Subject: heated water bath for teaching and clinic laboratories

Hello,

We supply small laboratories and need a heated, stirred water bath with a stainless tank. We would take 2,000 a year and can pay about 700 euros each.

Users stand bottles and flasks in it, mostly at 37 to 60 °C. A rack of 270 x 340 mm must go straight down to the bottom. The heaviest load is six full 1-litre bottles, 9 kg in all, in at least 150 mm of water. It should hold at least 22 litres, yet also work with only 140 mm of water. The rim should follow gastronorm 1/1, 530 x 325 mm, because we cut our lids and hanging racks from that ware.

It must warm a full bath from 20 to 37 °C within 30 minutes and stay even to ±0.5 °C. It shares a 230 V circuit, so 1.6 kW is the limit, and it should take our ordinary IEC C13 leads. Once a week it runs at 90 °C under a lid to disinfect. It is left alone overnight, so low water must switch the heat off, and a second safeguard must not depend on the first. IEC 61010-2-010 applies.

The bench space is 380 mm wide, 650 mm deep and 530 mm high, with hose and lead off. One person lifts it empty, so 12.5 kg at most. Some benches need the controls at the short end, others on the long left side. People lean on the controls: allow for 100 N at the top.

Draining is at the front, into hose of 9.5 mm bore, without tools. Pulling the hose off must not spill the bath, and no loose piece should get lost. Everything is wiped with detergent or 70% ethanol.

The maker is a sheet-metal shop. Its brake cannot fold a channel much deeper than it is wide, and two people with hand drivers do the assembly.

Regards,
Purchasing

**Design reasoning**

**1. What the water asks for**

- Heat: 25 kg x 4.19 kJ/kgK x 17 K = 1,780 kJ. In 30 minutes that needs 1.0 kW before losses, and the circuit allows 1.6 kW. I take a 1.3 kW heater: 1,780 / 1.3 = 1,370 s, or 23 minutes.
- Weight: 11 kg of bath, 25 kg of water and the bottles, less the water they displace, come to about 39 kg, or 380 N on the feet.
- Push: 100 N at the top of the controls, about 211 mm above their seat, is 21 N·m.

**2. Where the heater and stirrer go**

A pump and heater under the floor would leave the whole mouth free, but they need a running shaft seal under 25 litres of water. I hang them from above in one head, on a bridge across the tank. Nothing but the drain then pierces the tank.

The head takes about 125 mm of the mouth, measured to its dial. On a long side it would leave 175 mm of the 300 mm width, too little for the 270 mm rack. So it stands at the rear end.

**3. A tank without seams**

A welded box needs no draw tools, but it has long seams to grind and leak-test, and corners that hold dirt. At 2,000 a year I choose a drawn tank in 0.8 mm stainless 304, with a mouth of 300 x 503 mm, 195 mm deep. Corner radii of 32 mm at the mouth and 25 mm at the floor suit drawing and wiping. The rim is 528 x 324 mm.

A loose 1 mm stainless tray keeps vessels 11 mm above the floor. The propeller drives water down through a round opening near its rear end, 60 mm across, and the water returns round the tray's edges. The opening reaches in between the legs, because one that began behind them would leave 7 to 11 mm of the propeller's circle covered and cost some flow. Two 24 mm holes near the front end take finger and thumb; without them the tray would be awkward to lift out.

**4. A steel body with moulded ends**

One moulded body would need a tool over half a metre long, which the price doesn't support. A folded channel in 1 mm galvanised steel carries the tank on ledges along both sides. Two PC-ABS ends add the feet and, at the front, the drain recess.

The weight reaches the feet through screw bosses. Each end has four at the sides, with 380 / 8 = 48 N on each on average. A plain 7.4 mm boss, 15 mm long, would see 48 x 15 / 39 mm³ = 18 MPa at its root, too much for warm plastic for years. Upright gussets, about 42 mm tall at the root, keep it to about 3 MPa at this average load, or 6 MPa if only half of the bosses bear.

**5. Holding the head against a leaning user**

The bridge is 2 mm stainless. Two hooks enter slots in the casing's left side, one M4 screw holds the right and one the rear.

Two studs with hand nuts hold the head. With both at the rear, a backward push would act on a lever of only 24 mm. On a diagonal, the worst case is about 21,100 N·mm / 95 mm = 220 N on one nut. Hand torque of 300 N·mm gives about 300 / (0.2 x 4) = 375 N of preload, so the seat stays closed.

The bridge has a second pair of stud holes, and its opening passes the coil either way round, so the head can also face left.

**6. Heating and stirring within 140 mm of water**

- The heater is a bought coil of 6 mm 316L tube. About 805 mm of it is heated: 1,300 W / 152 cm² = 8.6 W/cm². Its heated part reaches up to 110 mm above the floor.
- A 34 mm PVDF propeller turns inside the coil. An 18 W shaded-pole motor drives it straight from the mains. A brushless motor would add a supply and a driver, and the price decides against it.
- A guard keeps vessels off the shaft. It is a U 43 mm wide and 100 mm deep, which the brake cannot fold, so its right wall is a separate stay, butt-welded on.
- A silicone sponge gasket, a V-ring and a sealing washer keep steam out of the head.

**7. Two safeguards in one chain**

The float's contact closes at about 123 mm of water: its underside is 102 mm up, it floats about 18 mm deep and must rise 3 mm. Below that, the safety relay drops. A 130 °C cut-out sits against the top of the heated length, which runs dry first. It opens the same relay circuit and latches until it is reset or the mains is switched off. Neither relies on software.

A triac controls the heat. Its 5 W go to a heat sink in room air, outside the back plate. Mains and 5 V are to lie 8 mm apart on the power board, whose tracks aren't in the model yet. Base, back plate and heater flange each have an earth stud.

**8. A drain that shuts itself**

A tap can be knocked open, and it spills when the hose comes off first. I use a bought panel coupling whose sprung poppet closes when the insert leaves. The insert has a barb for 9.5 mm hose and parks in a clip moulded above the socket.

**9. How the pieces are made**

- Tank: drawn, annealed, redrawn, trimmed, then pierced. This asks for large radii and tapered walls.
- Casing, bridge, base, back plate, covers, guard, tray and brackets: laser-cut and folded, so changes need no dies. Round holes stay clear of bends.
- End panels, hood, dial, keys and propeller: injection moulded, with draft and even walls where possible.
- Shaft, coupling and hand nuts: turned.
- Drain elbow: bent from tube.
- Circuit boards: etched, soldered and varnished.
- Heat sink: sawn from extruded bar, drilled and tapped.
- Gasket, pads, lens and overlay: die-cut.
- Bought: heater, motor, fan, probes, float switch, drain coupling, hose, inlet, switch, electronic components and fasteners.

**10. Order of assembly**

1. Weld nipple, elbow and saddles to the tank; test for leaks.
2. Fit socket and hose to the front panel; screw both panels to the casing.
3. Lower the tank in, screw its saddles down and clip the hose on through the floor hatch.
4. Press studs and nuts into the head's sheets. Fit float, guard, heater and stirrer to the base.
5. Fit back plate, boards and hood; wire and earth; close the sides.
6. Test earth, insulation and both safeguards; calibrate.
7. Nut the head to the bridge, lay in the tray, hook the bridge on and fit its two screws. Park the drain insert in its clip.

Pressed-in nuts let two people with hand drivers do nearly all of the screwing from one side.

**11. Check against the brief**

- Rack 270 x 340 mm: met. The mouth is 300 mm wide and 378 mm long up to the dial; at tray level there is 278 x 367 mm.
- Bottles in 150 mm of water: met, 169 mm above the tray with the tank filled 180 mm deep.
- Load of 9 kg: the tray holds, as even with all of it along the middle 88 N x 228 mm / 4 / 77 mm³ = 65 MPa, against about 210 MPa at yield. With the load spread out, it sags about 2 mm in a dry tank; tank floor and panel bosses to be tested.
- 22 litres: met, about 25.
- Working at 140 mm: met, the float closes at about 123 mm.
- Gastronorm rim: met, 528 x 324 mm.
- Warm-up in 30 minutes: met by sum, 23 minutes, or 25 with a heater 10% weak; surface losses to be tested.
- Evenness of ±0.5 °C: to be tested.
- 1.6 kW and C13 lead: met, 1.4 kW and a C14 inlet.
- 90 °C under a lid: to be tested. Without a lid, evaporation may use up most of the heater's power.
- Low-water cut-off: provided, to be tested.
- Independent second safeguard: missed in part. Its sensor is separate, but both act through one relay, and a welded contact would defeat both. The cut-out must get a relay of its own, in series with the first in the heater's supply; room for it on the power board has to be worked out.
- IEC 61010-2-010: to be tested.
- Bench space: met, 337 x 577 x 468 mm.
- 12.5 kg: met, 11.0 kg.
- Controls at the end or left: met, after lifting off head and bridge.
- 100 N push: missed sideways, which is how people push when the controls face left. 100 N x 0.468 m = 47 N·m is as much as the full bath resists on its feet, 380 N x 0.123 m = 47 N·m, and with less water it tips. The bath must be held down on the bench by a catch that frees it by hand for lifting, and the benches have to take its screws. Wider feet alone wouldn't do: on all of the 380 mm, a drained bath resists only 108 N x 0.19 m = 21 N·m. Endwise it resists 108 N x 0.257 m = 28 N·m at most, so the catch must hold that way too. The nuts hold by sum; bridge and hooks to be tested.
- Drain: met for hose size and tool-free use. It shuts itself when the hose comes off with its insert, by the button; a hose dragged off the barb leaves the valve open and spills, so that target is missed. The hose must be clamped to the insert for good, so that they only come off together and the valve shuts; how the two then park has to be worked out. That no loose piece gets lost is missed too: out of its clip, the insert is tied to nothing, and it needs a cord to the bath.
- Wiping with detergent or ethanol: to be tested on the plastics.
- 700 euros: not costed. The shaded-pole motor, folded steel and bought coupling serve it.

Weak spots, of which I accept only the first:

- Draining is slow. A 5.2 mm bore under a head falling from 203 to 23 mm takes about 25 minutes, and the flat floor keeps a film of water.
- The panel bosses may creep in long hot runs. Before release a full, hot bath has to stand on them for a long run; if they sink, steel brackets must take the weight to the feet.
- The head's lowest vibration is estimated at 55 to 68 Hz, not far above the motor's 43. This must be tested.

The second relay, the bench catch, the clamped hose and the insert's cord are still missing from the model that follows. I won't release it until all four are in.

design.py (build123d, millimetres) builds the pieces and their assembly, and ends with product, the parts list, where each made piece names the folder of its shop programs. Its other words: bodies: what moves as one, the first standing still; joins: how the copies of a body hold; joints: a tree, each at 0 in the pose drawn; after: joints that move first; holds_by: the pair that keeps a setting, or hand, or load; loose: taken away before the rest moves; stops: copies that meet at the end of a range; followers: pushed along until they touch; springs: their two ends; order: each copy with the way it comes from, and how far; show: about six seconds of the product at work; comes_out: pulls right out; limbs: a latch, tab or flap that bends as part of its piece; yearly: how many are made in a year; spec: the ratings, loads, sizes and flows of such a product; turn: leaves its place by turning; harnesses: wires and cables with their ends, holds and runs, cut to length; fills: oil, gas, sand, potting or vacuum in a vessel, not drawn. Part 1 of 3:

FILE: design.py
"""Heated circulating water bath: a 26 litre stainless tank in a casing, and a stirring thermostat on a bridge."""
from functools import cache
from math import radians, tan

from build123d import *


SHEET, PLATE, THICK = 1.0, 1.2, 2.0  # covers and guards; base; bridge and motor bracket
PAINT = 0.1  # room for the powder coat
CLEAR, WIDE = {3: 3.4, 4: 4.5}, 5.5  # clearance holes for M3 and M4, and for M4 across welds and several bends
CLINCH = {3: 4.2, 4: 5.4}  # holes for self-clinching nuts and standoffs

# Tank, of about gastronorm 1/1 size
RIM_Z, RIM_W, RIM_L, RIM_R, LIP = 255, 324, 528, 9, 5
TANK_T, TANK_DEPTH, TANK_TAPER = 0.8, 195, 1
MOUTH_W, MOUTH_L, MOUTH_R = 300, 503, 32
SHOULDER_DEPTH, SHOULDER = 27, 4
DIE_R, LIP_R, FLOOR_R = 4, 2.8, 25
FLOOR_Z = RIM_Z - TANK_DEPTH
TRAY_W, TRAY_L, TRAY_H, TRAY_R = 260, 460, 11, 40
TRAY_LIFT = 50  # as far as the heater
TRAY_LEG_X, TRAY_LEG_L, TRAY_HOLE, TRAY_HOLE_AT = 114, 370, 60, (-76, 192)
FINGER_HOLE, FINGER_PITCH, FINGER_Y = 24, 40, -160
SADDLE_Y, SADDLE_L, SADDLE_W, SADDLE_FLANGE, SADDLE_SCREW_X = 60, 110, 70, 15, 40
PAD_D, PAD_T, SADDLE_GAP = 20, 6, 4  # closed-cell silicone sponge takes up the scatter of the tank's depth

# Casing and end panels
CASE_X, CASE_Y, CASE_Z, CASE_R, CASE_TOP = 164, 252, 19.5, 38, RIM_Z - LIP - PAINT
CASE_LEDGE, CASE_FLANGE, SEAM = 10, 24, 0.3
PANEL_TOP = CASE_TOP - 0.5  # the rim lies on the steel ledges, clear of the end panels
SLOT_YS, SLOT_L, SLOT_H = (155, 215), 13, 5.5
PANEL_SCREWS = [(s * x, z) for s in (-1, 1) for x, z in ((149, 120), (149, 202), (70, 35))]
PANEL_SCREW_HOLE = 3.9
GUSSET_SPAN, GUSSET_TIP = 44, (1.2, 8)  # on the bosses of the casing's side walls, which carry the full bath
PANEL_W, PANEL_Y, PANEL_DEPTH, PANEL_R, PANEL_WALL = 335, 240, 30, 54, 3
BEVEL_DEPTH, FRONT_W, FRONT_Z, FRONT_R = 10, 307, 32, 26
ARCH_W, ARCH_H, RIB_T = 178, 16, 1.7
FOOT_X, FOOT_IN, FOOT_D, FOOT_H = 116, 10, 16, 2  # rubber pads on flat soles
BADGE_W, BADGE_H, BADGE_Z, BADGE_DEPTH = 129, 50, 73, 0.8

# Drain
DRAIN_X, DRAIN_Z, DRAIN_HOLE = -130, 37, 18.4
KEYHOLE_D, KEYHOLE_W, KEYHOLE_TOP, KEYHOLE_DEPTH = 39, 22, 100, 14
INSERT_Z, INSERT_OUT, INSERT_NOSE, INSERT_D = 53, 25, 20, 10.6
BARB_D = 11.2  # crests for hose of 9.5 bore
CLIP_W, CLIP_T, CLIP_CATCH, CLIP_SEATS = 4.5, 2.2, 0.5, {9.5: INSERT_D, 36: BARB_D}
CLIP_AT, CLIP_BEND = Vector(DRAIN_X, INSERT_Z + INSERT_NOSE - CLIP_W / 2, PANEL_DEPTH - KEYHOLE_DEPTH), 3  # its root, and the degrees that a jaw gives
POPPET_LIFT, BUTTON_TRAVEL = 5, 2
SOCKET_FACE = 27
INSERT_HOME, INSERT_PULL, INSERT_PLAY = SOCKET_FACE - INSERT_NOSE, 40, 0.1
PILOT_D, PILOT_L, RAMP_L = 8, 7.5, 2  # the pilot seals before the poppet lifts; the ramp pushes the latch aside
ORING_BORE, ORING_CORD, ORING_Z, GLAND_D, GLAND_W = 6, 1.2, 1.9, 6.2, 1.7
LATCH_Z, LATCH_W, LATCH_T, LATCH_OFFSET, LATCH_GROOVE = 20.5, 14, 1.6, 1, 2
SPRING_D, SPRING_WIRE, SPRING_L = 12.5, 1, 12  # the poppet's spring as fitted
ELBOW_D, ELBOW_WALL, ELBOW_R, ELBOW_TAIL, OUTLET_D = 12, 1, 18, 10, 12.2
CREST_D, NIPPLE_L = 13.6, 22  # each hose clip sits behind a barb of this size
HOSE_D, HOSE_BORE, HOSE_R, HOSE_TURN, HOSE_END, HOSE_GRIP = 17, 11.5, 60, 90, 38, 18
SOCKET_Y = -PANEL_Y - PANEL_DEPTH + KEYHOLE_DEPTH
HOSE_AT = Vector(DRAIN_X, SOCKET_Y + 16, DRAIN_Z)
HOSE_WAY = Vector(0, 1).rotate(Axis.Z, -HOSE_TURN)
HOSE_TO = HOSE_AT + Vector(HOSE_R, HOSE_END) + Vector(-HOSE_R, 0).rotate(Axis.Z, -HOSE_TURN) + HOSE_WAY * HOSE_END
OUTLET = HOSE_TO + HOSE_WAY * (NIPPLE_L - HOSE_GRIP + ELBOW_TAIL + ELBOW_R)
ELBOW_CLIP, HATCH = HOSE_TO - HOSE_WAY * 8, (130, 90)  # the hatch is centred under this clip

# The head has its own frame: the origin is the middle of its underside
HEAD_X, HEAD_Y, HEAD_Z = -79, 207, RIM_Z + THICK
HEAD = Pos(HEAD_X, HEAD_Y, HEAD_Z)

# Bridge
BRIDGE_X, BRIDGE_FRONT, BRIDGE_REAR = CASE_X + THICK, 138, PANEL_Y + PANEL_DEPTH + THICK
APRON_W, APRON_H, TAB_H, TAB_END = 280, 12, 30, 238
HOOK_W, HOOK_L, HOOK_DROP, HOOK_PLAY, HOOK_SLOT = 11, 9, 18, 1.5, THICK + 0.8  # the drop lets the punch pass the hooks
HOOK_Z = RIM_Z + 1.5 * THICK - HOOK_DROP
BRIDGE_SCREW_Y, BRIDGE_SCREW_Z = 151, 235
REAR_FLANGE, REAR_FIXING_Z, REAR_INSERT_D, REAR_INSERT_L = 25, 239, 5, 8  # screwed down behind the head
OPENING, OPENING_AT, OPENING_RS = (97, 97), (-3, -12), (32, 32, 16, 18)  # passes the coil either way round
HEAD_STUDS = [(-47, -55), (42, 37)]  # on a diagonal, so that a push on the head can't lever the deck up
TURNED = Pos(8, -16) * Rot(0, 0, -90)  # the head can be lifted off and nutted on again facing left; that is no joint
NUT_D, NUT_L, NUT_WAIST, NUT_BAND, EDGE_BREAK = 10, 10, 7, 3.5, 0.5

# Head: base, covers and back plate
BASE_X, BASE_FRONT, BASE_REAR, BASE_H, PLINTH_H, PLINTH_LEAN = 55.5, -63, 63, 50, 28, 9
REAR_X, REAR_TOP, REAR_TONGUE = BASE_X - PLATE, 203, 12
COVER_Z, COVER_STEP, COVER_FLANGE = 30, (3, 37), 14
SIDE_SCREW = (-44, 42)
REAR_SCREWS = [(-30, 41), (30, 41)]
COVER_SCREW_X, COVER_SCREW_ZS = 48.5, (56, 186)
VENT_W, VENT_PITCH = 2.5, 7
VENTS = [((0, 68), 11, 28), ((-7, 168), 3, 14)]  # middle, number, length; none faces the board's mains side
INLET_AT, INLET_HOLE = (24, 178), (27.5, 31.5)
SWITCH_AT, SWITCH_HOLE, ROCK = (-26, 178), (13.2, 19.4), 24
PANEL_EARTH, BASE_EARTH, TAG_T, WASHER_T = (-4, 188), (10, 46), 0.8, 0.8

# Head: the hood. FACE is tangent to the fascia at the dial; the mould opens along its normal
HOOD_W, HOOD_WALL, HOOD_SKIRT, HOOD_EDGE_R, HOOD_TAPER = 120, 3, 11, 8, 8
FACE_R, FACE_TILT, BROW_TILT, BROW_R, CAP_RISE = 1200, 6, 10.9, 14, 2
CAP_END, CAP_ARCH = 78, 9
HOOD_RIBS, HOOD_RIB_PITCH = 5, 20
FACE = Plane(Pos(0, -67, 94) * Rot(90 - FACE_TILT, 0, 0))
FIELD_W, FIELD_Z, FIELD_R, FIELD_END, FIELD_DEPTH = 88, 41, 8, 3, 0.7
FILM_T, FILM_FROM, FILM_TO = 0.25, -52, 100
WINDOW_Y, WINDOW, LENS_LAP, LENS_T = 56, (66, 32), 2, 1
DIGITS_Y, DIGITS = 59, (50.3, 19, 8)
LAMPS, LAMP_W = [(-29, 92), (-18, 92)], 5
DIAL_D, DIAL_H, DIAL_WALL, DIAL_FLUTES, RING_D = 36, 13, 2, 16, 43
KEY_R, KEY_W, KEY_L, KEY_PROUD, KEY_TRAVEL = 32, 10, 21, 1.8, 0.3
KEY_WALL, KEY_FOOT, KEY_FLANGE, KEY_GRIP = 1.4, -4.3, 1, 0.06
SPINDLE_D, SPINDLE_FLAT, SPINDLE_END, PLUNGER_D, GRIP = 6, 1.5, 10, 3.5, 0.08

# Boards
BOARD_T, BOARD_HOLE, BOARD_R = 1.6, 3.2, 2
LINK_NETS = ["+5V", "GND", "HEAT", "RELAY", "LEVEL", "SAFE"]
DISPLAY_BOARD, DISPLAY_BOARD_Y, DISPLAY_BOARD_Z = (92, 120), 39, -15
DISPLAY_SCREWS = [(-39, -15), (39, -15), (0, 22), (-39, 82), (39, 82)]
POWER_BOARD, POWER_BOARD_Z, STANDOFF = (100, 96), 110, 8
POWER_SCREWS = [(x, y) for x in (-45, 45) for y in (-43, 43)]
RESET_AT, RESET_HOLE = (14, -21), 3  # the cut-out's reset button is pressed with a pen through the back plate
TRIAC_AT, TRIAC_LEGS, TRIAC_PITCH = (26, 26.5), 18.55, 5.45  # its screw, and from there to its row of legs
TRIAC_WINDOW, TRIAC_ACCESS = (20, 30), 6.5  # in the back plate, and in the board for a screwdriver
SINK_W, SINK_L, SINK_H, SINK_BASE, FIN_T, FINS = 80, 60, 20, 5, 1.7, 10
SINK_Z, SINK_SCREWS = 126, [(x, y) for x in (-26, 26) for y in (-25, 25)]
TRIAC_ON_SINK = TRIAC_AT[0], TRIAC_AT[1] + POWER_BOARD_Z - SINK_Z

# Stirrer
SHAFT_Y, SHAFT_D, MOTOR_SHAFT_D, SHAFT_FIT = -12, 6, 5, 0.03
SHAFT_L, SPIGOT_L, MOTOR_SHAFT_OUT = 119, 12, 18
TIP_D, TIP_PITCH, TIP_L, RELIEF_D, RELIEF_L = 4, 0.7, 9.5, 3, 1.5  # M4, which the propeller's drag tightens
BRACKET_W, BRACKET_SPAN, BRACKET_H, BRACKET_FOOT, MOTOR_PITCH = 40, 70, 36, 13, 48
BRACKET_STUDS = [(x, y) for x in (-14, 14) for y in (-43, 43)]  # about the shaft
COUPLING_D, COUPLING_L, SET_SCREW_ZS = 12, 26, (7, 20)
COUPLING_Z = PLATE + BRACKET_H - MOTOR_SHAFT_OUT - SPIGOT_L  # the two shafts butt
MOTOR_H, FAN_D, FAN_Z, SHROUD_W, SHROUD_H = 42, 56, 48, 64, 21
TIE_HOLE, TIE_BAR, TIE_Z = 4, 4, 15  # a cable tie goes round the bar between such a hole and the edge
PROP_D, HUB_D, HUB_L = 34, 7.6, 15
HUB_TAP, HUB_DRILL = TIP_L + 1.2, TIP_L + 2.4
BLADES, BLADE_T, BLADE_W, BLADE_PITCH, BLADE_Z = 3, 1.3, 11, -30, -5

# Guard, float switch, heater and probes
GUARD_LEFT, GUARD_RIGHT, GUARD_SHELF, GUARD_DEPTH, GUARD_FLANGE = -32, 11, 32, 100, 12.5
GUARD_FRONT, GUARD_STEP, GUARD_REAR = -45, -26, 12
GUARD_HOLE, GUARD_PITCH, GUARD_ROWS, GUARD_SHAFT_HOLE = 22, 27, 3, 15
GUARD_LUG = 12  # the right wall is butt-welded to this lug, as the brake can't fold so deep a U
GUARD_SCREWS = [(-39.5, -34), (-39.5, 5), (18.5, -19), (18.5, 5)]
FLOAT_AT, FLOAT_D, FLOAT_BORE, FLOAT_Z, FLOAT_RISE, STEM_D = (28, -37), 28, 9.5, -95, 9, 8
STEM_SEAL_T, STEM_SEAL_GAP = 1, 0.8
COIL_AT, COIL_R, COIL_PITCH, COIL_START, COIL_SWEEP, COIL_Z = Vector(-9, -12), 41, 9, -30, 975, -105
SHEATH_D, SHEATH_WALL = 6, 0.6
LEG_R, LEG_TOP, TAILS = 12, 14, (21, 36.5)
PIN_D, PIN_L, PIN_TOP = 2.5, 115, 28  # the cold pins reach below the lowest water level
LEGS = [COIL_AT + Vector(COIL_R, way * tail).rotate(Axis.Z, turn)
        for way, tail, turn in zip((1, -1), TAILS, (COIL_START, COIL_START - COIL_SWEEP))]
PROBE_AT, PROBE_L, PROBE_D = (35.5, 7.5), 130, 5
POCKET_AT, POCKET_L = LEGS[1] - (SHEATH_D + 0.1, 0), 100  # ends on the heated part of a leg, above the coil
HEATER_PLATE, HEATER_PLATE_AT, HEATER_WINDOW = (19, 61, 4), (34, 2), (13, 40)
HEATER_SCREWS, HEATER_BOSS, HEATER_EARTH = [(34, -22.5), (34, 26.5)], 5.5, (34, -3.5, 8)
GASKET_T, GASKET_GAP = 2, 1.3

RIGHT, LEFT, BACK, FRONT, UP, DOWN = (1, 0, 0), (-1, 0, 0), (0, 1, 0), (0, -1, 0), (0, 0, 1), (0, 0, -1)


def strip(points, t, radii={}):
    """Section of a folded sheet: one face runs through the points and the metal lies to its left.
    Inside radii are one thickness, except at the corners named in radii."""
    face = [Vector(p) for p in points]
    left = [(b - a).normalized().rotate(Axis.Z, 90) for a, b in zip(face, face[1:])]
    back = [p + (a + b) * (t / (1 + a.dot(b))) for p, a, b in zip(face, [left[0], *left], [*left, left[-1]])]
    with BuildSketch() as section:
        Polygon(*face, *back[::-1], align=None)
        for k in range(1, len(face) - 1):
            inside, outside = (back[k], face[k]) if left[k - 1].cross(left[k]).Z > 0 else (face[k], back[k])
            fillet(section.vertices().sort_by_distance(inside)[0], radii.get(k, t))
            fillet(section.vertices().sort_by_distance(outside)[0], radii.get(k, t) + t)
    return section.sketch


def turned(*profile):
    """A solid of revolution about z, from (radius, z) points."""
    with BuildPart() as part:
        with BuildSketch(Plane.XZ):
            Polygon(*profile, align=None)
        revolve(axis=Axis.Z)
    return part.part


def tube(path, d, bore=0):
    """A round tube or rod along a path."""
    with BuildPart() as part:
        with BuildSketch(Plane(path @ 0, z_dir=path % 0)):
            Circle(d / 2)
            if bore:
                Circle(bore / 2, mode=Mode.SUBTRACT)
        sweep(path=path)
    return part.part


def facing(at, way):
    """The place of a part whose z axis points that way."""
    return Plane(at, z_dir=way).location


# ---------------------------------------------------------------- tank and casing

def tank_form(t):
    """All that lies under the tank's wet face (t = 0) or its dry face (t = TANK_T); the rim is at z = 0."""
    with BuildPart() as form:
        with BuildSketch(Plane.XY.offset(-t)):
            RectangleRounded(RIM_W - 2 * t, RIM_L - 2 * t, RIM_R - t)
        extrude(amount=t - TANK_DEPTH - 20)
        fillet(form.edges().group_by(Axis.Z)[-1], LIP_R - t)
        step = -SHOULDER_DEPTH - t * tan(radians(22.5))
        with BuildSketch():
            RectangleRounded(MOUTH_W + 2 * t, MOUTH_L + 2 * t, MOUTH_R + t)
        extrude(amount=step, mode=Mode.SUBTRACT)
        for depth, taper in ((SHOULDER, 45), (TANK_DEPTH + t + step - SHOULDER, TANK_TAPER)):
            floor = form.faces().filter_by(Plane.XY).sort_by(Axis.Z)[1]
            extrude(-floor, amount=depth, taper=taper, mode=Mode.SUBTRACT)
        level = form.edges().filter_by(Plane.XY).group_by(Axis.Z)
        fillet(level[2] + level[3], DIE_R)
        fillet(form.faces().sort_by(Axis.Z)[-1].inner_wires()[0].edges(), DIE_R - t)
        fillet(form.faces().filter_by(Plane.XY).sort_by(Axis.Z)[1].edges(), FLOOR_R + t)
    return form.part


def make_tank():
    with BuildPart() as tank:
        add(tank_form(0))
        add(tank_form(TANK_T), mode=Mode.SUBTRACT)
        with BuildSketch(Plane.XY.offset(-LIP)):  # the lip is trimmed
            Rectangle(RIM_W + 10, RIM_L + 10)
            RectangleRounded(RIM_W - 6, RIM_L - 6, RIM_R, mode=Mode.SUBTRACT)
        extrude(amount=-RIM_Z, mode=Mode.SUBTRACT)
        with Locations((OUTLET.X, OUTLET.Y, -TANK_DEPTH)):
            Hole(OUTLET_D / 2, 2)
    return tank.part


def make_saddle():
    """Spot-welded under the tank; its screws draw the rim down onto the casing's ledges"""
    half, high = SADDLE_W / 2, FLOOR_Z - TANK_T - CASE_Z - 2 * SHEET - SADDLE_GAP
    with BuildPart() as saddle:
        with BuildSketch(Plane.YZ):
            add(strip([(-half - SADDLE_FLANGE, high), (-half, high), (-half, 0),
                       (half, 0), (half, high), (half + SADDLE_FLANGE, high)], SHEET))
        extrude(amount=SADDLE_L / 2, both=True)
        with GridLocations(2 * SADDLE_SCREW_X, 0, 2, 1):
            Hole(CLINCH[4] / 2)
    return saddle.part


def make_saddle_pad():
    with BuildPart() as pad:
        Cylinder(PAD_D / 2, PAD_T, align=(Align.CENTER, Align.CENTER, Align.MIN))
        Hole(PAD_T / 2)
    return pad.part


def make_drain_elbow():
    drop = DRAIN_Z - FLOOR_Z
    with BuildLine(Plane.YZ) as path:
        FilletPolyline((0, 0), (0, drop), (-ELBOW_R - ELBOW_TAIL, drop), radius=ELBOW_R)
    return tube(path.wire(), ELBOW_D, ELBOW_D - 2 * ELBOW_WALL)


def make_tray():
    with BuildPart() as tray:
        with BuildSketch(Plane.XY.offset(TRAY_H)):
            RectangleRounded(TRAY_W, TRAY_L, TRAY_R)
            with GridLocations(TRAY_W, 0, 2, 1):
                Rectangle(TRAY_W - 2 * TRAY_LEG_X + 8, TRAY_LEG_L + 4, mode=Mode.SUBTRACT)
        extrude(amount=-SHEET)
        with BuildSketch(Plane.XZ):  # legs
            add(strip([(TRAY_LEG_X, 0), (TRAY_LEG_X, TRAY_H), (-TRAY_LEG_X, TRAY_H), (-TRAY_LEG_X, 0)], SHEET))
        extrude(amount=TRAY_LEG_L / 2, both=True)
        with Locations(TRAY_HOLE_AT):  # under the propeller
            Hole(TRAY_HOLE / 2)
        with Locations((0, FINGER_Y)), GridLocations(FINGER_PITCH, 0, 2, 1):
            Hole(FINGER_HOLE / 2)
    return tray.part


def make_casing():
    ledge, seam, flat = CASE_X - CASE_LEDGE, PANEL_Y - SEAM, CASE_Y - 2 * SHEET
    with BuildPart() as casing:
        with BuildSketch(Plane.XZ):  # one quarter of the channel
            add(strip([(0, CASE_Z), (CASE_X, CASE_Z), (CASE_X, CASE_TOP), (ledge, CASE_TOP)], SHEET, {1: CASE_R - SHEET}))
        extrude(amount=-flat)
        with Locations((CASE_X, CASE_Y, PANEL_TOP)):  # the ends go inside the panels
            Box(3 * CASE_LEDGE, 2 * (CASE_Y - seam), 2 * (PANEL_WALL + 1), mode=Mode.SUBTRACT)
        with BuildSketch(Plane.XY.offset(108)):  # screw flanges
            add(strip([(CASE_X, seam), (CASE_X, CASE_Y), (CASE_X - CASE_FLANGE, CASE_Y)], SHEET))
        extrude(amount=106)
        with BuildSketch(Plane.YZ):
            add(strip([(seam, CASE_Z), (CASE_Y, CASE_Z), (CASE_Y, CASE_Z + CASE_FLANGE)], SHEET))
        extrude(amount=80)
        mirror(about=Plane.YZ)
        mirror(about=Plane.XZ)
        with Locations([(s * CASE_X, -y, CASE_TOP) for s in (-1, 1) for y in SLOT_YS]):  # notches for a lid's hinges
            Box(5, SLOT_L, 2 * SLOT_H, mode=Mode.SUBTRACT)
        with Locations([(-CASE_X, y, HOOK_Z) for y in SLOT_YS]):  # slots for the bridge's hooks
            Box(5, SLOT_L, HOOK_SLOT, mode=Mode.SUBTRACT)
        with BuildSketch(Plane.XZ):
            with Locations(PANEL_SCREWS):
                Circle(PANEL_SCREW_HOLE / 2)
        extrude(amount=CASE_Y, both=True, mode=Mode.SUBTRACT)
        with BuildSketch(Plane.XY.offset(CASE_Z)):
            with GridLocations(2 * SADDLE_SCREW_X, 2 * SADDLE_Y, 2, 2):
                Circle(WIDE / 2)
            with Locations((ELBOW_CLIP.X, ELBOW_CLIP.Y)):
                RectangleRounded(*HATCH, 15)
        extrude(amount=SHEET, mode=Mode.SUBTRACT)
        with Locations(facing((CASE_X, BRIDGE_SCREW_Y, BRIDGE_SCREW_Z), RIGHT)):
            Hole(CLINCH[4] / 2, SHEET)
    return casing.part


def shield(z, width, low, high, radius):
    """A section of an end panel: square shoulders and round lower corners."""
    with BuildSketch(Plane.XY.offset(z)) as section:
        with Locations((0, (low + high) / 2)):
            Rectangle(width, high - low)
        fillet(section.vertices().group_by(Axis.Y)[0], radius)
    return section.sketch


def drafted(outline, start, end, angle, grow=0):
    """The outline, grown by grow at z = start and narrowing by the draft angle to z = end."""
    less = abs(end - start) * tan(radians(angle))
    with BuildPart() as body:
        loft([Pos(0, 0, start) * outline(grow), Pos(0, 0, end) * outline(grow - less)], ruled=True)
    return body.part


def arch(grow):
    """The gap between a panel's feet, and the flat soles under them."""
    with BuildSketch() as outline:
        with Locations((0, ARCH_H + grow)):
            Trapezoid(ARCH_W + grow + 60, 30, 45, align=(Align.CENTER, Align.MAX))
        with Locations((0, FOOT_H + 0.2 + grow)):
            Rectangle(PANEL_W, 30, align=(Align.CENTER, Align.MAX))
        fillet(outline.vertices().group_by(Axis.Y)[-1], 14 + grow)
        fillet(outline.vertices().group_by(Axis.Y)[1].sort_by(Axis.X)[1:3], 10 - grow)
    return outline.sketch


def keyhole(grow):
    """The recess for the drain socket and its parked insert."""
    with BuildSketch() as outline:
        with Locations((DRAIN_X, DRAIN_Z)):
            Circle(KEYHOLE_D / 2 + grow)
        with Locations((DRAIN_X, (DRAIN_Z + KEYHOLE_TOP) / 2)):
            SlotOverall(KEYHOLE_TOP - DRAIN_Z + 2 * grow, KEYHOLE_W + 2 * grow, rotation=90)
        fillet(outline.vertices().sort_by_distance((DRAIN_X, DRAIN_Z + KEYHOLE_D / 2))[:2], 6 - grow)
    return outline.sketch


def panel_ribs(grow):
    with BuildSketch() as ribs:
        with Locations((0, 170)):
            with GridLocations(90, 0, 3, 1):
                Rectangle(RIB_T + 2 * grow, 130 + 2 * grow)
            Rectangle(270 + 2 * grow, RIB_T + 2 * grow)
    return ribs.sketch


def boss_gussets(seat, ceiling):
    """A gusset above and one below a screw boss; they end just short of its seat."""
    with BuildPart() as gussets:
        with BuildSketch(Plane.XY.offset(seat + 0.5)):
            Rectangle(*GUSSET_TIP)
        with BuildSketch(Plane.XY.offset(ceiling + 1)):
            Rectangle(RIB_T, GUSSET_SPAN)
        loft(ruled=True)
        Hole(PANEL_SCREW_HOLE / 2)
    return gussets.part


@cache
def panel_outside(front):
    """An end panel before it is hollowed: y is the height, z runs from its open edge to its face."""
    with BuildPart() as body:
        loft([shield(0, PANEL_W, 0, PANEL_TOP, PANEL_R),
              shield(PANEL_DEPTH - BEVEL_DEPTH, PANEL_W - 0.6, 0.3, PANEL_TOP - 0.3, PANEL_R - 0.3),
              shield(PANEL_DEPTH, FRONT_W, FRONT_Z, PANEL_TOP - 1, FRONT_R)], ruled=True)
        fillet(body.edges().group_by(Axis.Z)[-1], 2)
        add(drafted(arch, PANEL_DEPTH, -2, 0.6), mode=Mode.SUBTRACT)
        if front:
            with BuildSketch(Plane.XY.offset(PANEL_DEPTH)) as badge:
                with Locations((0, BADGE_Z)):
                    Rectangle(BADGE_W, BADGE_H)
                corners = badge.vertices().sort_by(Axis((0, 0, 0), (1, 1, 0)))
                fillet([corners[0], corners[-1]], 12)
            extrude(amount=-BADGE_DEPTH, mode=Mode.SUBTRACT)
            add(drafted(keyhole, PANEL_DEPTH + 1, PANEL_DEPTH - KEYHOLE_DEPTH, 2), mode=Mode.SUBTRACT)
            clip = Plane(CLIP_AT)
            with BuildSketch(clip):  # the insert's clip, with its lead-in
                Rectangle(INSERT_D + 2 * CLIP_T + 0.2, CLIP_W + 0.1)
            extrude(amount=KEYHOLE_DEPTH - 0.5, taper=0.6)
            with BuildSketch(Plane.XZ.offset(-clip.origin.Y)):
                with Locations((DRAIN_X, INSERT_OUT + 2.2)):
                    throat = INSERT_D / 2 - CLIP_CATCH
                    Polygon((-throat, 0), (throat, 0), (throat + 1.2, 2.5), (-throat - 1.2, 2.5), align=None)
            extrude(amount=CLIP_W, both=True, mode=Mode.SUBTRACT)
            for z, d in CLIP_SEATS.items():  # two ribs bear on the insert's back
                with BuildSketch(Plane((DRAIN_X, INSERT_Z + z, clip.origin.Z))):
                    Rectangle(INSERT_D, RIB_T)
                extrude(amount=INSERT_OUT - d / 2 - clip.origin.Z, taper=1)
    return body.part


@cache
def panel_room(front):
    """The hollow behind an end panel, less its ribs and bosses"""
    wall, ceiling = PANEL_WALL, PANEL_DEPTH - PANEL_WALL
    with BuildPart() as room:
        loft([shield(-1, PANEL_W - 2 * wall, wall, PANEL_TOP - wall, PANEL_R - wall),
              shield(ceiling - BEVEL_DEPTH + 1.2, PANEL_W - 2 * wall - 0.6, wall + 0.3, PANEL_TOP - wall - 0.3, PANEL_R - wall - 0.3),
              shield(ceiling, FRONT_W - 1.4, FRONT_Z + 0.7, PANEL_TOP - wall - 0.8, FRONT_R - 0.7)], ruled=True)
        fillet(room.edges().group_by(Axis.Z)[-1], 1)
        add(drafted(arch, PANEL_DEPTH, -2, 0.6, wall), mode=Mode.SUBTRACT)
        add(drafted(panel_ribs, ceiling, ceiling - 8, 1), mode=Mode.SUBTRACT)
        seat = CASE_Y - PANEL_Y
        with Locations(PANEL_SCREWS):
            add(turned((1.45, seat), (3.5, seat), (3.7, ceiling + 1), (0, ceiling + 1), (0, ceiling - 0.5), (1.3, ceiling - 0.5)), mode=Mode.SUBTRACT)
        with Locations([(x, z) for x, z in PANEL_SCREWS if z > FLOOR_Z]):
            add(boss_gussets(seat, ceiling), mode=Mode.SUBTRACT)
        with BuildSketch(Plane.XZ.offset(-PANEL_TOP)):  # the top wall is cut back round the tank
            with Locations((0, -PANEL_Y)):
                RectangleRounded(MOUTH_W + 4, MOUTH_L + 4, MOUTH_R + 2)
            Rectangle(PANEL_W, 2 * PANEL_DEPTH, mode=Mode.INTERSECT)
        extrude(amount=2 * wall, both=True)
        if front:
            add(drafted(keyhole, PANEL_DEPTH + 1, ceiling - KEYHOLE_DEPTH, 2, wall), mode=Mode.SUBTRACT)
            with Locations((DRAIN_X, DRAIN_Z, seat)):
                Cylinder(DRAIN_HOLE / 2, 4 * wall)
            with BuildSketch(Plane.XZ.offset(CLIP_W / 2 - INSERT_Z - INSERT_NOSE)):  # the clip's seat, and the window that forms it
                with Locations((DRAIN_X, INSERT_OUT)):
                    Circle(INSERT_D / 2)
                    Trapezoid(INSERT_D + 2 * 14 * tan(radians(0.6)), 14, 89.4, align=(Align.CENTER, Align.MAX))
            extrude(amount=CLIP_W / 2 + 1, both=True)
        else:
            with Locations((-HEAD_X, REAR_FIXING_Z, PANEL_DEPTH)):  # boss of the bridge's rear screw
                add(turned((0, -REAR_INSERT_L), (4.5, -REAR_INSERT_L), (4.65, 0), (0, 0)), mode=Mode.SUBTRACT)
                Cylinder(REAR_INSERT_D / 2, 2 * REAR_INSERT_L + 2)
    return room.part


def end_panel(front):
    with BuildPart() as panel:
        add(panel_outside(front))
        add(panel_room(front), mode=Mode.SUBTRACT)
    return panel.part


def make_front_panel():
    return end_panel(True)


def make_rear_panel():
    return end_panel(False)


def make_bridge():
    """Lies on the rim at z = 0; hooks on the left, a screwed tab on the right and a screwed flange behind."""
    t, left = THICK, -BRIDGE_X - HOOK_PLAY
    start = BRIDGE_FRONT + 2 * t
    with BuildPart() as bridge:
        with BuildSketch(Plane.YZ):  # deck, apron and rear flange
            add(strip([(BRIDGE_REAR, t - REAR_FLANGE), (BRIDGE_REAR, t), (BRIDGE_FRONT, t), (BRIDGE_FRONT, t - APRON_H)], t))
        extrude(amount=APRON_W / 2, both=True)
        fillet(bridge.edges().filter_by(Axis.Y).sort_by(Axis.Z)[:4], 5)
        with BuildSketch() as deck:
            with Locations((left + 2 * t, start)):
                Rectangle(BRIDGE_X - left - 4 * t, BRIDGE_REAR - start - 2 * t, align=Align.MIN)
            fillet(deck.vertices().group_by(Axis.Y)[-1], 3)
        extrude(amount=t)
        with BuildSketch(Plane.XZ.offset(-start)):  # tab and hooked edge
            add(strip([(BRIDGE_X, t - TAB_H), (BRIDGE_X, t), (left, t), (left, t - HOOK_DROP), (left + HOOK_L, t - HOOK_DROP)], t))
        extrude(amount=start - TAB_END)
        fillet(bridge.edges().filter_by(Axis.X).group_by(Axis.Z)[0], 3)
        with BuildSketch(Plane.XY.offset(3 * t - HOOK_DROP)):  # two hooks are left of its return
            with Locations((left, HEAD_Y)):
                Rectangle(3 * HOOK_L, 200)
            with Locations([(left, y) for y in SLOT_YS]):
                Rectangle(3 * HOOK_L, HOOK_W, mode=Mode.SUBTRACT)
        extrude(amount=-2 * t, mode=Mode.SUBTRACT)
        with BuildSketch(Plane((HEAD_X, HEAD_Y, 0))) as opening:
            with Locations(OPENING_AT):
                Rectangle(*OPENING)
            for corner, radius in zip(sorted(map(tuple, opening.vertices())), OPENING_RS):
                fillet(opening.vertices().sort_by_distance(corner)[0], radius)
            with Locations(*HEAD_STUDS, *[TURNED * Pos(*at) for at in HEAD_STUDS]):
                Circle(CLEAR[4] / 2)
        extrude(amount=t, mode=Mode.SUBTRACT)
        with Locations(facing((BRIDGE_X, BRIDGE_SCREW_Y, BRIDGE_SCREW_Z - RIM_Z), RIGHT), facing((HEAD_X, BRIDGE_REAR, REAR_FIXING_Z - RIM_Z), BACK)):
            Hole(WIDE / 2, t)
    return bridge.part


def make_hand_nut():
    """Both bands are knurled; they are drawn plain"""
    with BuildPart() as nut:
        Cylinder(NUT_D / 2, NUT_L, align=(Align.CENTER, Align.CENTER, Align.MIN))
        chamfer(nut.edges().filter_by(GeomType.CIRCLE), EDGE_BREAK)
        add(turned((NUT_WAIST / 2, NUT_BAND), (NUT_D, NUT_BAND), (NUT_D, NUT_L - NUT_BAND), (NUT_WAIST / 2, NUT_L - NUT_BAND)), mode=Mode.SUBTRACT)
        Hole(2)
    return nut.part


# ---------------------------------------------------------------- head: housing

def make_base():
    t, lean = PLATE, tan(radians(PLINTH_LEAN))
    start, end = BASE_FRONT + 2 * t * tan(radians(45 - PLINTH_LEAN / 2)), BASE_REAR - 2 * t
    with BuildPart() as base:
        with BuildSketch(Plane.YZ.offset(BASE_X)):  # side walls
            Polygon((BASE_FRONT, 2 * t), (BASE_REAR, 2 * t), (BASE_REAR, BASE_H), (BASE_FRONT, BASE_H),
                    (BASE_FRONT, PLINTH_H - 0.5), (BASE_FRONT - lean * (PLINTH_H - 2), PLINTH_H - 0.5), align=None)
        extrude(amount=-t)
        mirror(about=Plane.YZ)
        with BuildSketch(Plane.XZ.offset(-start)):
            add(strip([(-BASE_X, 10), (-BASE_X, 0), (BASE_X, 0), (BASE_X, 10)], t))
        extrude(amount=start - end)
        with BuildSketch(Plane.YZ):  # leaning front, and rear wall
            add(strip([(BASE_FRONT - lean * (PLINTH_H + 3), PLINTH_H + 3), (BASE_FRONT, 0), (BASE_REAR, 0), (BASE_REAR, BASE_H)], t))
        extrude(amount=BASE_X - 2 * t, both=True)
        with BuildSketch():
            for places, d in (([(0, SHAFT_Y)], SHAFT_D + 1), ([FLOAT_AT], STEM_D + 0.4),
                              (HEATER_SCREWS, CLEAR[3]), (GUARD_SCREWS, CLINCH[3]), ([*HEAD_STUDS, BASE_EARTH], 4),
                              ([(x, y + SHAFT_Y) for x, y in BRACKET_STUDS], 3)):
                with Locations(places):
                    Circle(d / 2)
            with Locations(HEATER_PLATE_AT):
                RectangleRounded(*HEATER_WINDOW, SHEATH_D / 2)
        extrude(amount=t, mode=Mode.SUBTRACT)
        with BuildSketch(Plane.XZ.offset(-BASE_REAR)):
            with Locations((0, 17)), GridLocations(VENT_PITCH, 0, 14, 1):
                SlotOverall(18, VENT_W, rotation=90)
            with Locations(REAR_SCREWS):
                Circle(CLINCH[3] / 2)
        extrude(amount=t, mode=Mode.SUBTRACT)
        with Locations(facing((0, *SIDE_SCREW), RIGHT)):
            Hole(CLEAR[3] / 2)
    return base.part


def make_back_plate():
    """Carries inlet, switch, power board and heat sink; its tongue holds the cap down"""
    top = Vector(BASE_REAR + SHEET, REAR_TOP)
    with BuildPart() as plate:
        with BuildSketch(Plane.YZ):
            add(strip([(top.X, COVER_Z), top, top + Vector(FACE.z_dir.Y, FACE.z_dir.Z) * REAR_TONGUE], SHEET))
        extrude(amount=REAR_X, both=True)
        with BuildSketch(Plane.XZ.offset(-top.X)):
            for places, d in ((REAR_SCREWS, CLEAR[3]), ([PANEL_EARTH], 4), ([(x, y + SINK_Z) for x, y in SINK_SCREWS], CLEAR[3]),
                              ([(x, y + POWER_BOARD_Z) for x, y in POWER_SCREWS], CLINCH[3]),
                              ([(RESET_AT[0], RESET_AT[1] + POWER_BOARD_Z)], RESET_HOLE),
                              ([(s * COVER_SCREW_X, z) for s in (-1, 1) for z in COVER_SCREW_ZS], CLINCH[3])):
                with Locations(places):
                    Circle(d / 2)
            for at, size in ((INLET_AT, INLET_HOLE), (SWITCH_AT, SWITCH_HOLE)):
                with Locations(at):
                    Rectangle(*size)
            with Locations((TRIAC_AT[0], POWER_BOARD_Z + TRIAC_AT[1] - 8.5)):
                RectangleRounded(*TRIAC_WINDOW, 2)
            for at, count, length in VENTS:
                with Locations(at), GridLocations(VENT_PITCH, 0, count, 1):
                    SlotOverall(length, VENT_W, rotation=90)
        extrude(amount=SHEET, mode=Mode.SUBTRACT)
    return plate.part


def hood_line(depth):
    """The hood's side outline, that far under its skin: up the fascia, round the brow and back along the cap."""
    centre = FACE.origin - FACE.z_dir * FACE_R
    out = lambda tilt: Vector(FRONT).rotate(Axis.X, -tilt)
    brow = centre + out(BROW_TILT) * (FACE_R - BROW_R)
    with BuildLine() as line:
        ThreePointArc(*[centre + out(tilt) * (FACE_R - depth) for tilt in (2.5, FACE_TILT, BROW_TILT)])
        corner = ThreePointArc(*[brow + out(tilt) * (BROW_R - depth) for tilt in (BROW_TILT, 45, 90 - CAP_RISE)])
        Line(corner @ 1, corner @ 1 + (corner % 1) * 135)
    return line.wire()


def under_hood(depth, half_width):
    """All that lies behind and below that outline."""
    line = hood_line(depth)
    corner = (0, (line @ 1).Y, (line @ 0).Z)
    with BuildPart() as room:
        side = Face(Wire([*line.edges(), Edge.make_line(line @ 1, corner), Edge.make_line(corner, line @ 0)]))
        extrude(side, amount=half_width, both=True)
    return room.part


def hood_band(inset, depth):
    """The hood's section, swept along its outline: the skin (inset 0) or the hollow."""
    line = hood_line(0)
    width = HOOD_W + 2 * (depth - HOOD_SKIRT) * tan(radians(HOOD_TAPER)) - 2 * inset
    with BuildPart() as band:
        with BuildSketch(Plane(line @ 0, x_dir=RIGHT, z_dir=-(line % 0))) as section:
            with Locations((0, -inset)):
                Trapezoid(width, depth - inset, 90 - HOOD_TAPER, align=(Align.CENTER, Align.MAX))
            corners = section.vertices().group_by(Axis.Y)[-1]
            if inset:
                chamfer(corners, inset)
            else:
                fillet(corners, HOOD_EDGE_R)
        sweep(path=line)
    return band.part


def arched(width, end, radius):
    """A plan that runs from before the fascia back to an arched end."""
    half = width / 2
    with BuildSketch() as plan:
        with BuildLine():
            Polyline((-half, end), (-half, -90), (half, -90), (half, end))
            ThreePointArc((half, end), (0, end + CAP_ARCH), (-half, end))
        make_face()
        fillet(plan.vertices().group_by(Axis.Y)[-1], radius)
    return plan.sketch


def sag(y):
    """How far the fascia has fallen behind FACE at that height."""
    return y * y / (2 * FACE_R)


def on_fascia(y, depth):
    """The plane tangent to the fascia at that height above the dial, and that far under its skin."""
    return Plane(FACE.location * Pos(0, 0, -FACE_R) * Rot(-y / radians(FACE_R), 0, 0) * Pos(0, 0, FACE_R - depth))


def key_outline(grow):
    """The right key, curved round the dial."""
    with BuildSketch() as outline:
        Circle(KEY_R + KEY_W / 2 + grow)
        Circle(KEY_R - KEY_W / 2 - grow, mode=Mode.SUBTRACT)
        Rectangle(2 * KEY_R, KEY_L + 2 * grow, align=(Align.MIN, Align.CENTER), mode=Mode.INTERSECT)
        fillet(outline.vertices().filter_by(lambda v: abs(v.Y) > 1), 2.5 + grow)
    return outline.sketch


@cache
def hood_outside():
    with BuildPart() as field:  # the sunk field, which runs up the fascia and over the brow
        with BuildSketch(Plane.XZ):
            with Locations((0, FIELD_Z)):
                RectangleRounded(FIELD_W, 200, FIELD_R, align=(Align.CENTER, Align.MIN))
        extrude(amount=90, both=True)
        extrude(arched(FIELD_W, FIELD_END, 4), amount=230, mode=Mode.INTERSECT)
        add(under_hood(FIELD_DEPTH, FIELD_W), mode=Mode.SUBTRACT)
    with BuildPart() as body:
        add(hood_band(0, HOOD_SKIRT))
        add(field.part, mode=Mode.SUBTRACT)
        with BuildSketch(on_fascia(WINDOW_Y, 0)):  # seat of the lens
            RectangleRounded(*[size + 2 * LENS_LAP + 0.4 for size in WINDOW], 6)
        extrude(amount=-FIELD_DEPTH - LENS_T - 0.15, mode=Mode.SUBTRACT)
        with Locations(FACE):  # the ring round the dial
            r = RING_D / 2
            add(turned((r - 2.2, -1.5), (r, -1.5), (r - 0.6, 0.8), (r - 1.8, 0.8)))
    return body.part


@cache
def make_hood():
    """Fascia and cap in one moulding."""
    tongue = FACE.to_local_coords(Vector(0, BASE_REAR + SHEET, REAR_TOP))
    screw = FACE.to_local_coords(Vector(0, *SIDE_SCREW))
    behind = Plane(FACE.origin, x_dir=LEFT, z_dir=-FACE.z_dir)
    with BuildPart() as fittings:
        with BuildSketch(behind.offset(HOOD_SKIRT)):  # ribs, slotted for the back plate's tongue: they bear a lift by the cap
            with Locations((0, tongue.Y + 4)), GridLocations(HOOD_RIB_PITCH, 0, HOOD_RIBS, 1):
                Rectangle(3.2, 26)
        extrude(amount=-tongue.Z - HOOD_SKIRT - 3.5, taper=0.55)
        with BuildSketch(FACE.offset(tongue.Z)):
            with Locations((0, tongue.Y - SHEET / 2)):
                Rectangle(HOOD_W, SHEET + 0.35)
        extrude(amount=REAR_TONGUE + 0.5, taper=0.55, mode=Mode.SUBTRACT)
        with BuildSketch(behind):  # lugs for the side screws
            with Locations((0, screw.Y)), GridLocations(2 * (BASE_X - PLATE) - 3.5, 0, 2, 1):
                Rectangle(3.5, 13)
        extrude(amount=6 - screw.Z, taper=0.55)
        with Locations(FACE):  # bosses of the display board
            for x, y in DISPLAY_SCREWS:
                floor = -HOOD_WALL - sag(y)
                with Locations((x, y)):
                    add(turned((1.23, DISPLAY_BOARD_Z), (3, DISPLAY_BOARD_Z), (3.15, 0), (0, 0), (0, floor), (1.12, floor)))
        add(under_hood(HOOD_WALL - 1, HOOD_W), mode=Mode.INTERSECT)
    with BuildPart() as hood:
        add(hood_outside())
        add(hood_band(HOOD_WALL, HOOD_SKIRT + 1), mode=Mode.SUBTRACT)
        with BuildSketch(Plane.XY.offset(PLINTH_H)):
            add(arched(HOOD_W + 2, CAP_END, 5))
        extrude(amount=200, mode=Mode.INTERSECT)
        add(fittings.part)
        with BuildSketch(FACE.offset(1)):
            add(key_outline(0.3))
            mirror(about=Plane.YZ)
            Circle(7)
            with Locations((0, DIGITS_Y)):
                RectangleRounded(DIGITS[0] + 4, DIGITS[1] + 3, 1.5)
            with Locations(LAMPS):
                Rectangle(LAMP_W + 0.4, LAMP_W + 0.4)
        extrude(amount=-9, mode=Mode.SUBTRACT)
        with Locations(facing((0, *SIDE_SCREW), RIGHT)):
            Hole(2)
    return hood.part


def make_right_cover():
    x, y = BASE_X + SHEET, BASE_REAR + 2 * SHEET
    with BuildPart() as cover:
        with BuildSketch(Plane.XY.offset(COVER_Z)):
            add(strip([(x, -80), (x, y), (x - COVER_FLANGE, y)], SHEET))
        extrude(amount=REAR_TOP - COVER_Z)
        add(under_hood(HOOD_SKIRT - 2, HOOD_W), mode=Mode.INTERSECT)  # tucks under the hood's skirt
        with BuildSketch(Plane.YZ):
            Polygon((-80, COVER_Z), (COVER_STEP[0] + 3, COVER_Z), COVER_STEP, align=None)
            with Locations((y - 2 * SHEET, REAR_TOP - 6)):
                Rectangle(10, 10, align=Align.MIN)
        extrude(amount=HOOD_W, mode=Mode.SUBTRACT)
        with Locations(facing((x, *SIDE_SCREW), RIGHT), *[facing((COVER_SCREW_X, y, z), BACK) for z in COVER_SCREW_ZS]):
            Hole(CLEAR[3] / 2, SHEET)
    return cover.part


def make_left_cover():
    with BuildPart() as cover:
        add(make_right_cover())
        mirror(about=Plane.YZ, mode=Mode.REPLACE)
    return cover.part


def overlay_outline():
    """The overlay lying flat, about the dial."""
    with BuildSketch() as film:
        with Locations((0, FILM_FROM)):
            Rectangle(FIELD_W - 1, FILM_TO - FILM_FROM, align=(Align.CENTER, Align.MIN))
        fillet(film.vertices().group_by(Axis.Y)[0], FIELD_R)
        Circle(RING_D / 2 + 0.2, mode=Mode.SUBTRACT)
        with PolarLocations(0, 2):
            add(key_outline(0.4), mode=Mode.SUBTRACT)
        with Locations((0, WINDOW_Y)):
            RectangleRounded(*WINDOW, 5, mode=Mode.SUBTRACT)
        with Locations(LAMPS):
            RectangleRounded(LAMP_W + 0.6, LAMP_W + 0.6, 0.6, mode=Mode.SUBTRACT)
    return film.sketch


def make_overlay():
    with BuildPart() as overlay:
        with BuildSketch(Plane.YZ):
            with Locations((0, -FACE_R)):
                Circle(FACE_R - FIELD_DEPTH + FILM_T)
                Circle(FACE_R - FIELD_DEPTH, mode=Mode.SUBTRACT)
        extrude(amount=FIELD_W, both=True)
        extrude(overlay_outline(), amount=-10, mode=Mode.INTERSECT)
    return overlay.part


def make_lens():
    with BuildPart() as lens:
        with BuildSketch():
            RectangleRounded(*[size + 2 * LENS_LAP for size in WINDOW], 6)
        extrude(amount=LENS_T)
    return lens.part


def dial_outside():
    r = DIAL_D / 2
    with BuildPart() as dial:
        with BuildSketch(Plane.XZ):
            with BuildLine():
                Polyline((0, DIAL_H), (0, 0), (r, 0), (r - 1.2, DIAL_H - 2.5), (r - 2.2, DIAL_H - 1.5))
                TangentArc((0, DIAL_H), (r - 2.2, DIAL_H - 1.5), tangent=(1, 0))
            make_face()
        revolve(axis=Axis.Z)
        with PolarLocations(r + 0.3, DIAL_FLUTES, 180 / DIAL_FLUTES):  # grip flutes
            Cylinder(0.8, 3 * DIAL_H, rotation=(0, -6.5, 0), mode=Mode.SUBTRACT)
        with Locations((-5, 7, DIAL_H + 8.6)):  # finger dimple
            Sphere(10, rotation=(90, 0, 0), mode=Mode.SUBTRACT)
    return dial.part


def spindle_outline(d):
    """The encoder's 6 mm D shaft."""
    with BuildSketch() as outline:
        Circle(d / 2)
        with Locations((0, SPINDLE_FLAT - d / 2)):
            Rectangle(d, d, align=(Align.CENTER, Align.MAX), mode=Mode.SUBTRACT)
    return outline.sketch


def make_dial():
    r, ceiling = DIAL_D / 2 - DIAL_WALL, DIAL_H - DIAL_WALL - 0.6
    with BuildPart() as dial:
        add(dial_outside())
        add(turned((0, 0), (r, 0), (r - 1, ceiling - 1), (4.9, ceiling), (4.7, 4), (0, 4)), mode=Mode.SUBTRACT)
        extrude(spindle_outline(SPINDLE_D - GRIP), amount=SPINDLE_END, mode=Mode.SUBTRACT)
        with BuildSketch(Plane.YZ):  # the boss is slit, so that its clip squeezes it on the shaft
            Trapezoid(1.3, SPINDLE_END - 1, 89, align=(Align.CENTER, Align.MIN))
        extrude(amount=SPINDLE_D, both=True, mode=Mode.SUBTRACT)
    return dial.part


def key_outside():
    with BuildPart() as key:
        with Locations((-KEY_R, 0)):
            add(drafted(key_outline, KEY_FOOT, KEY_PROUD, 1.2))
            add(drafted(key_outline, KEY_FOOT, KEY_FOOT + KEY_FLANGE, 1.2, KEY_FLANGE))
        fillet(key.edges().group_by(Axis.Z)[-1], 0.8)
    return key.part


def make_key():
    """Pressed onto the switch's plunger, whose end is at z = 0; its flange keeps it behind the fascia."""
    with BuildPart() as key:
        add(key_outside())
        with Locations((-KEY_R, 0)):
            add(drafted(key_outline, KEY_FOOT, 0, 1.2, -KEY_WALL), mode=Mode.SUBTRACT)
        fillet(key.edges().filter_by_position(Axis.Z, -0.1, 0.1), 0.5)
        bore = (PLUNGER_D - KEY_GRIP) / 2
        add(turned((bore, -HOOD_WALL), (bore + 0.95, -HOOD_WALL), (bore + 1, 0), (bore, 0)))
    return key.part


# ---------------------------------------------------------------- head: boards

def make_display_board():
    with BuildPart() as board:
        with BuildSketch():
            with Locations((0, DISPLAY_BOARD_Y)):
                RectangleRounded(*DISPLAY_BOARD, BOARD_R)
            with Locations(DISPLAY_SCREWS):
                Circle(BOARD_HOLE / 2, mode=Mode.SUBTRACT)
            with GridLocations(0, 11.2, 1, 2):  # the encoder's lugs
                SlotOverall(2.8, 1.5, mode=Mode.SUBTRACT)
        extrude(amount=BOARD_T)
    return board.part


def make_power_board():
    with BuildPart() as board:
        with BuildSketch():
            RectangleRounded(*POWER_BOARD, BOARD_R)
            with Locations(POWER_SCREWS):
                Circle(BOARD_HOLE / 2, mode=Mode.SUBTRACT)
            with Locations(TRIAC_AT):
                Circle(TRIAC_ACCESS / 2, mode=Mode.SUBTRACT)
            with Locations((TRIAC_AT[0], TRIAC_AT[1] - TRIAC_LEGS)), GridLocations(TRIAC_PITCH, 0, 3, 1):
                Circle(0.75, mode=Mode.SUBTRACT)
        extrude(amount=BOARD_T)
    return board.part


def sink_section():
    with BuildSketch() as section:
        Rectangle(SINK_W, SINK_BASE, align=(Align.CENTER, Align.MAX))
        with GridLocations((SINK_W - FIN_T) / (FINS - 1), 0, FINS, 1):
            Rectangle(FIN_T, SINK_H, align=(Align.CENTER, Align.MAX))
    return section.sketch


def make_heat_sink():
    """Stands outside the back plate with its fins upright in room air; the triac lies on it through a window"""
    with BuildPart() as sink:
        with BuildSketch(Plane.XZ):
            add(sink_section())
        extrude(amount=SINK_L / 2, both=True)
        with Locations(*SINK_SCREWS, TRIAC_ON_SINK):
            Hole(1.5)
    return sink.part

# ---------------------------------------------------------------- head: stirrer, guard and heater

def make_motor_bracket():
    half, t = BRACKET_SPAN / 2, THICK
    with BuildPart() as bracket:
        with BuildSketch(Plane.YZ):
            add(strip([(half + BRACKET_FOOT, t), (half, t), (half, BRACKET_H),
                       (-half, BRACKET_H), (-half, t), (-half - BRACKET_FOOT, t)], t))
        extrude(amount=BRACKET_W / 2, both=True)
        Hole(COUPLING_D / 2 + 1)
        with GridLocations(0, MOTOR_PITCH, 1, 2):
            Hole(CLEAR[4] / 2)
        with Locations(BRACKET_STUDS):
            Hole(CLEAR[3] / 2)
        with GridLocations(BRACKET_W - 2 * TIE_BAR - TIE_HOLE, 0, 2, 1):
            Hole(TIE_HOLE / 2)
    return bracket.part


def make_fan_shroud():
    """Screwed on the motor: it leads the fan's air onto the winding, and the wires are tied to its outside"""
    half, t = SHROUD_W / 2, SHEET
    with BuildPart() as shroud:
        for plane in (Plane.XZ, Plane.YZ):
            with BuildSketch(plane):
                add(strip([(-half, SHROUD_H), (-half, 0), (half, 0), (half, SHROUD_H)], t))
            extrude(amount=half - 3 * t, both=True)
        with BuildSketch():
            Circle(5)
            with GridLocations(0, MOTOR_PITCH, 1, 2):
                Circle(CLEAR[4] / 2)
            with GridLocations(34, 0, 2, 1):
                RectangleRounded(16, 50, 5)
        extrude(amount=t, mode=Mode.SUBTRACT)
        with Locations([facing((0, s * (half - 3 * t - TIE_BAR - TIE_HOLE / 2), TIE_Z), RIGHT) for s in (-1, 1)]):
            Hole(TIE_HOLE / 2)
    return shroud.part


def make_coupling():
    """Joins motor and shaft."""
    with BuildPart() as coupling:
        Cylinder(COUPLING_D / 2, COUPLING_L, align=(Align.CENTER, Align.CENTER, Align.MIN))
        chamfer(coupling.edges().sort_by(Axis.Z)[-1], EDGE_BREAK)
        Hole(MOTOR_SHAFT_D / 2)
        with Locations([facing((COUPLING_D / 2, 0, z), RIGHT) for z in SET_SCREW_ZS]):
            Hole(1.5, COUPLING_D / 2)
    return coupling.part


def make_shaft():
    """Hangs from its upper shoulder at z = 0; the tip is threaded for the propeller."""
    with BuildPart() as shaft:
        Cylinder((MOTOR_SHAFT_D - SHAFT_FIT) / 2, SPIGOT_L, align=(Align.CENTER, Align.CENTER, Align.MIN))
        Cylinder(SHAFT_D / 2, SHAFT_L, align=(Align.CENTER, Align.CENTER, Align.MAX))
        Cylinder(TIP_D / 2, SHAFT_L + TIP_L, align=(Align.CENTER, Align.CENTER, Align.MAX))
        ends = shaft.edges().sort_by(Axis.Z)
        chamfer([ends[0], ends[-1]], EDGE_BREAK)
        add(ring(RELIEF_D, SHAFT_D, -SHAFT_L - RELIEF_L, -SHAFT_L), mode=Mode.SUBTRACT)
    return shaft.part


def blade_outline():
    with BuildSketch() as outline:
        with Locations((PROP_D / 4 + 1.1, 0)):
            Ellipse(PROP_D / 4 - 1.1, BLADE_W / 2)
    return outline.sketch


def blade(above, below):
    """What lies within a blade's outline, between two faces parallel to its pitched middle plane."""
    with BuildPart() as part:
        extrude(blade_outline(), amount=40, both=True)
        with BuildSketch(Plane(Pos(0, 0, BLADE_Z) * Rot(BLADE_PITCH, 0, 0)).offset(-below)):
            Rectangle(100, 100)
        extrude(amount=above + below, mode=Mode.INTERSECT)
    return part.part


@cache
def make_propeller():
    r = HUB_D / 2
    with BuildPart() as propeller:
        add(turned((0, -HUB_L), (1, 0.3 - HUB_L), (r - 0.9, -TIP_L - 1.8), (r - 0.1, -TIP_L), (r, 0), (0, 0)))
        with PolarLocations(0, BLADES):
            add(blade(BLADE_T / 2, BLADE_T / 2))
        Hole(TIP_D / 2, HUB_TAP)
        Hole((TIP_D - TIP_PITCH) / 2, HUB_DRILL)
    return propeller.part


def wall_holes(x, *ys):
    """The places of the flow holes in a wall of the guard."""
    return [facing((x, y, -(k + 1) * GUARD_PITCH), RIGHT) for y in ys for k in range(GUARD_ROWS)]
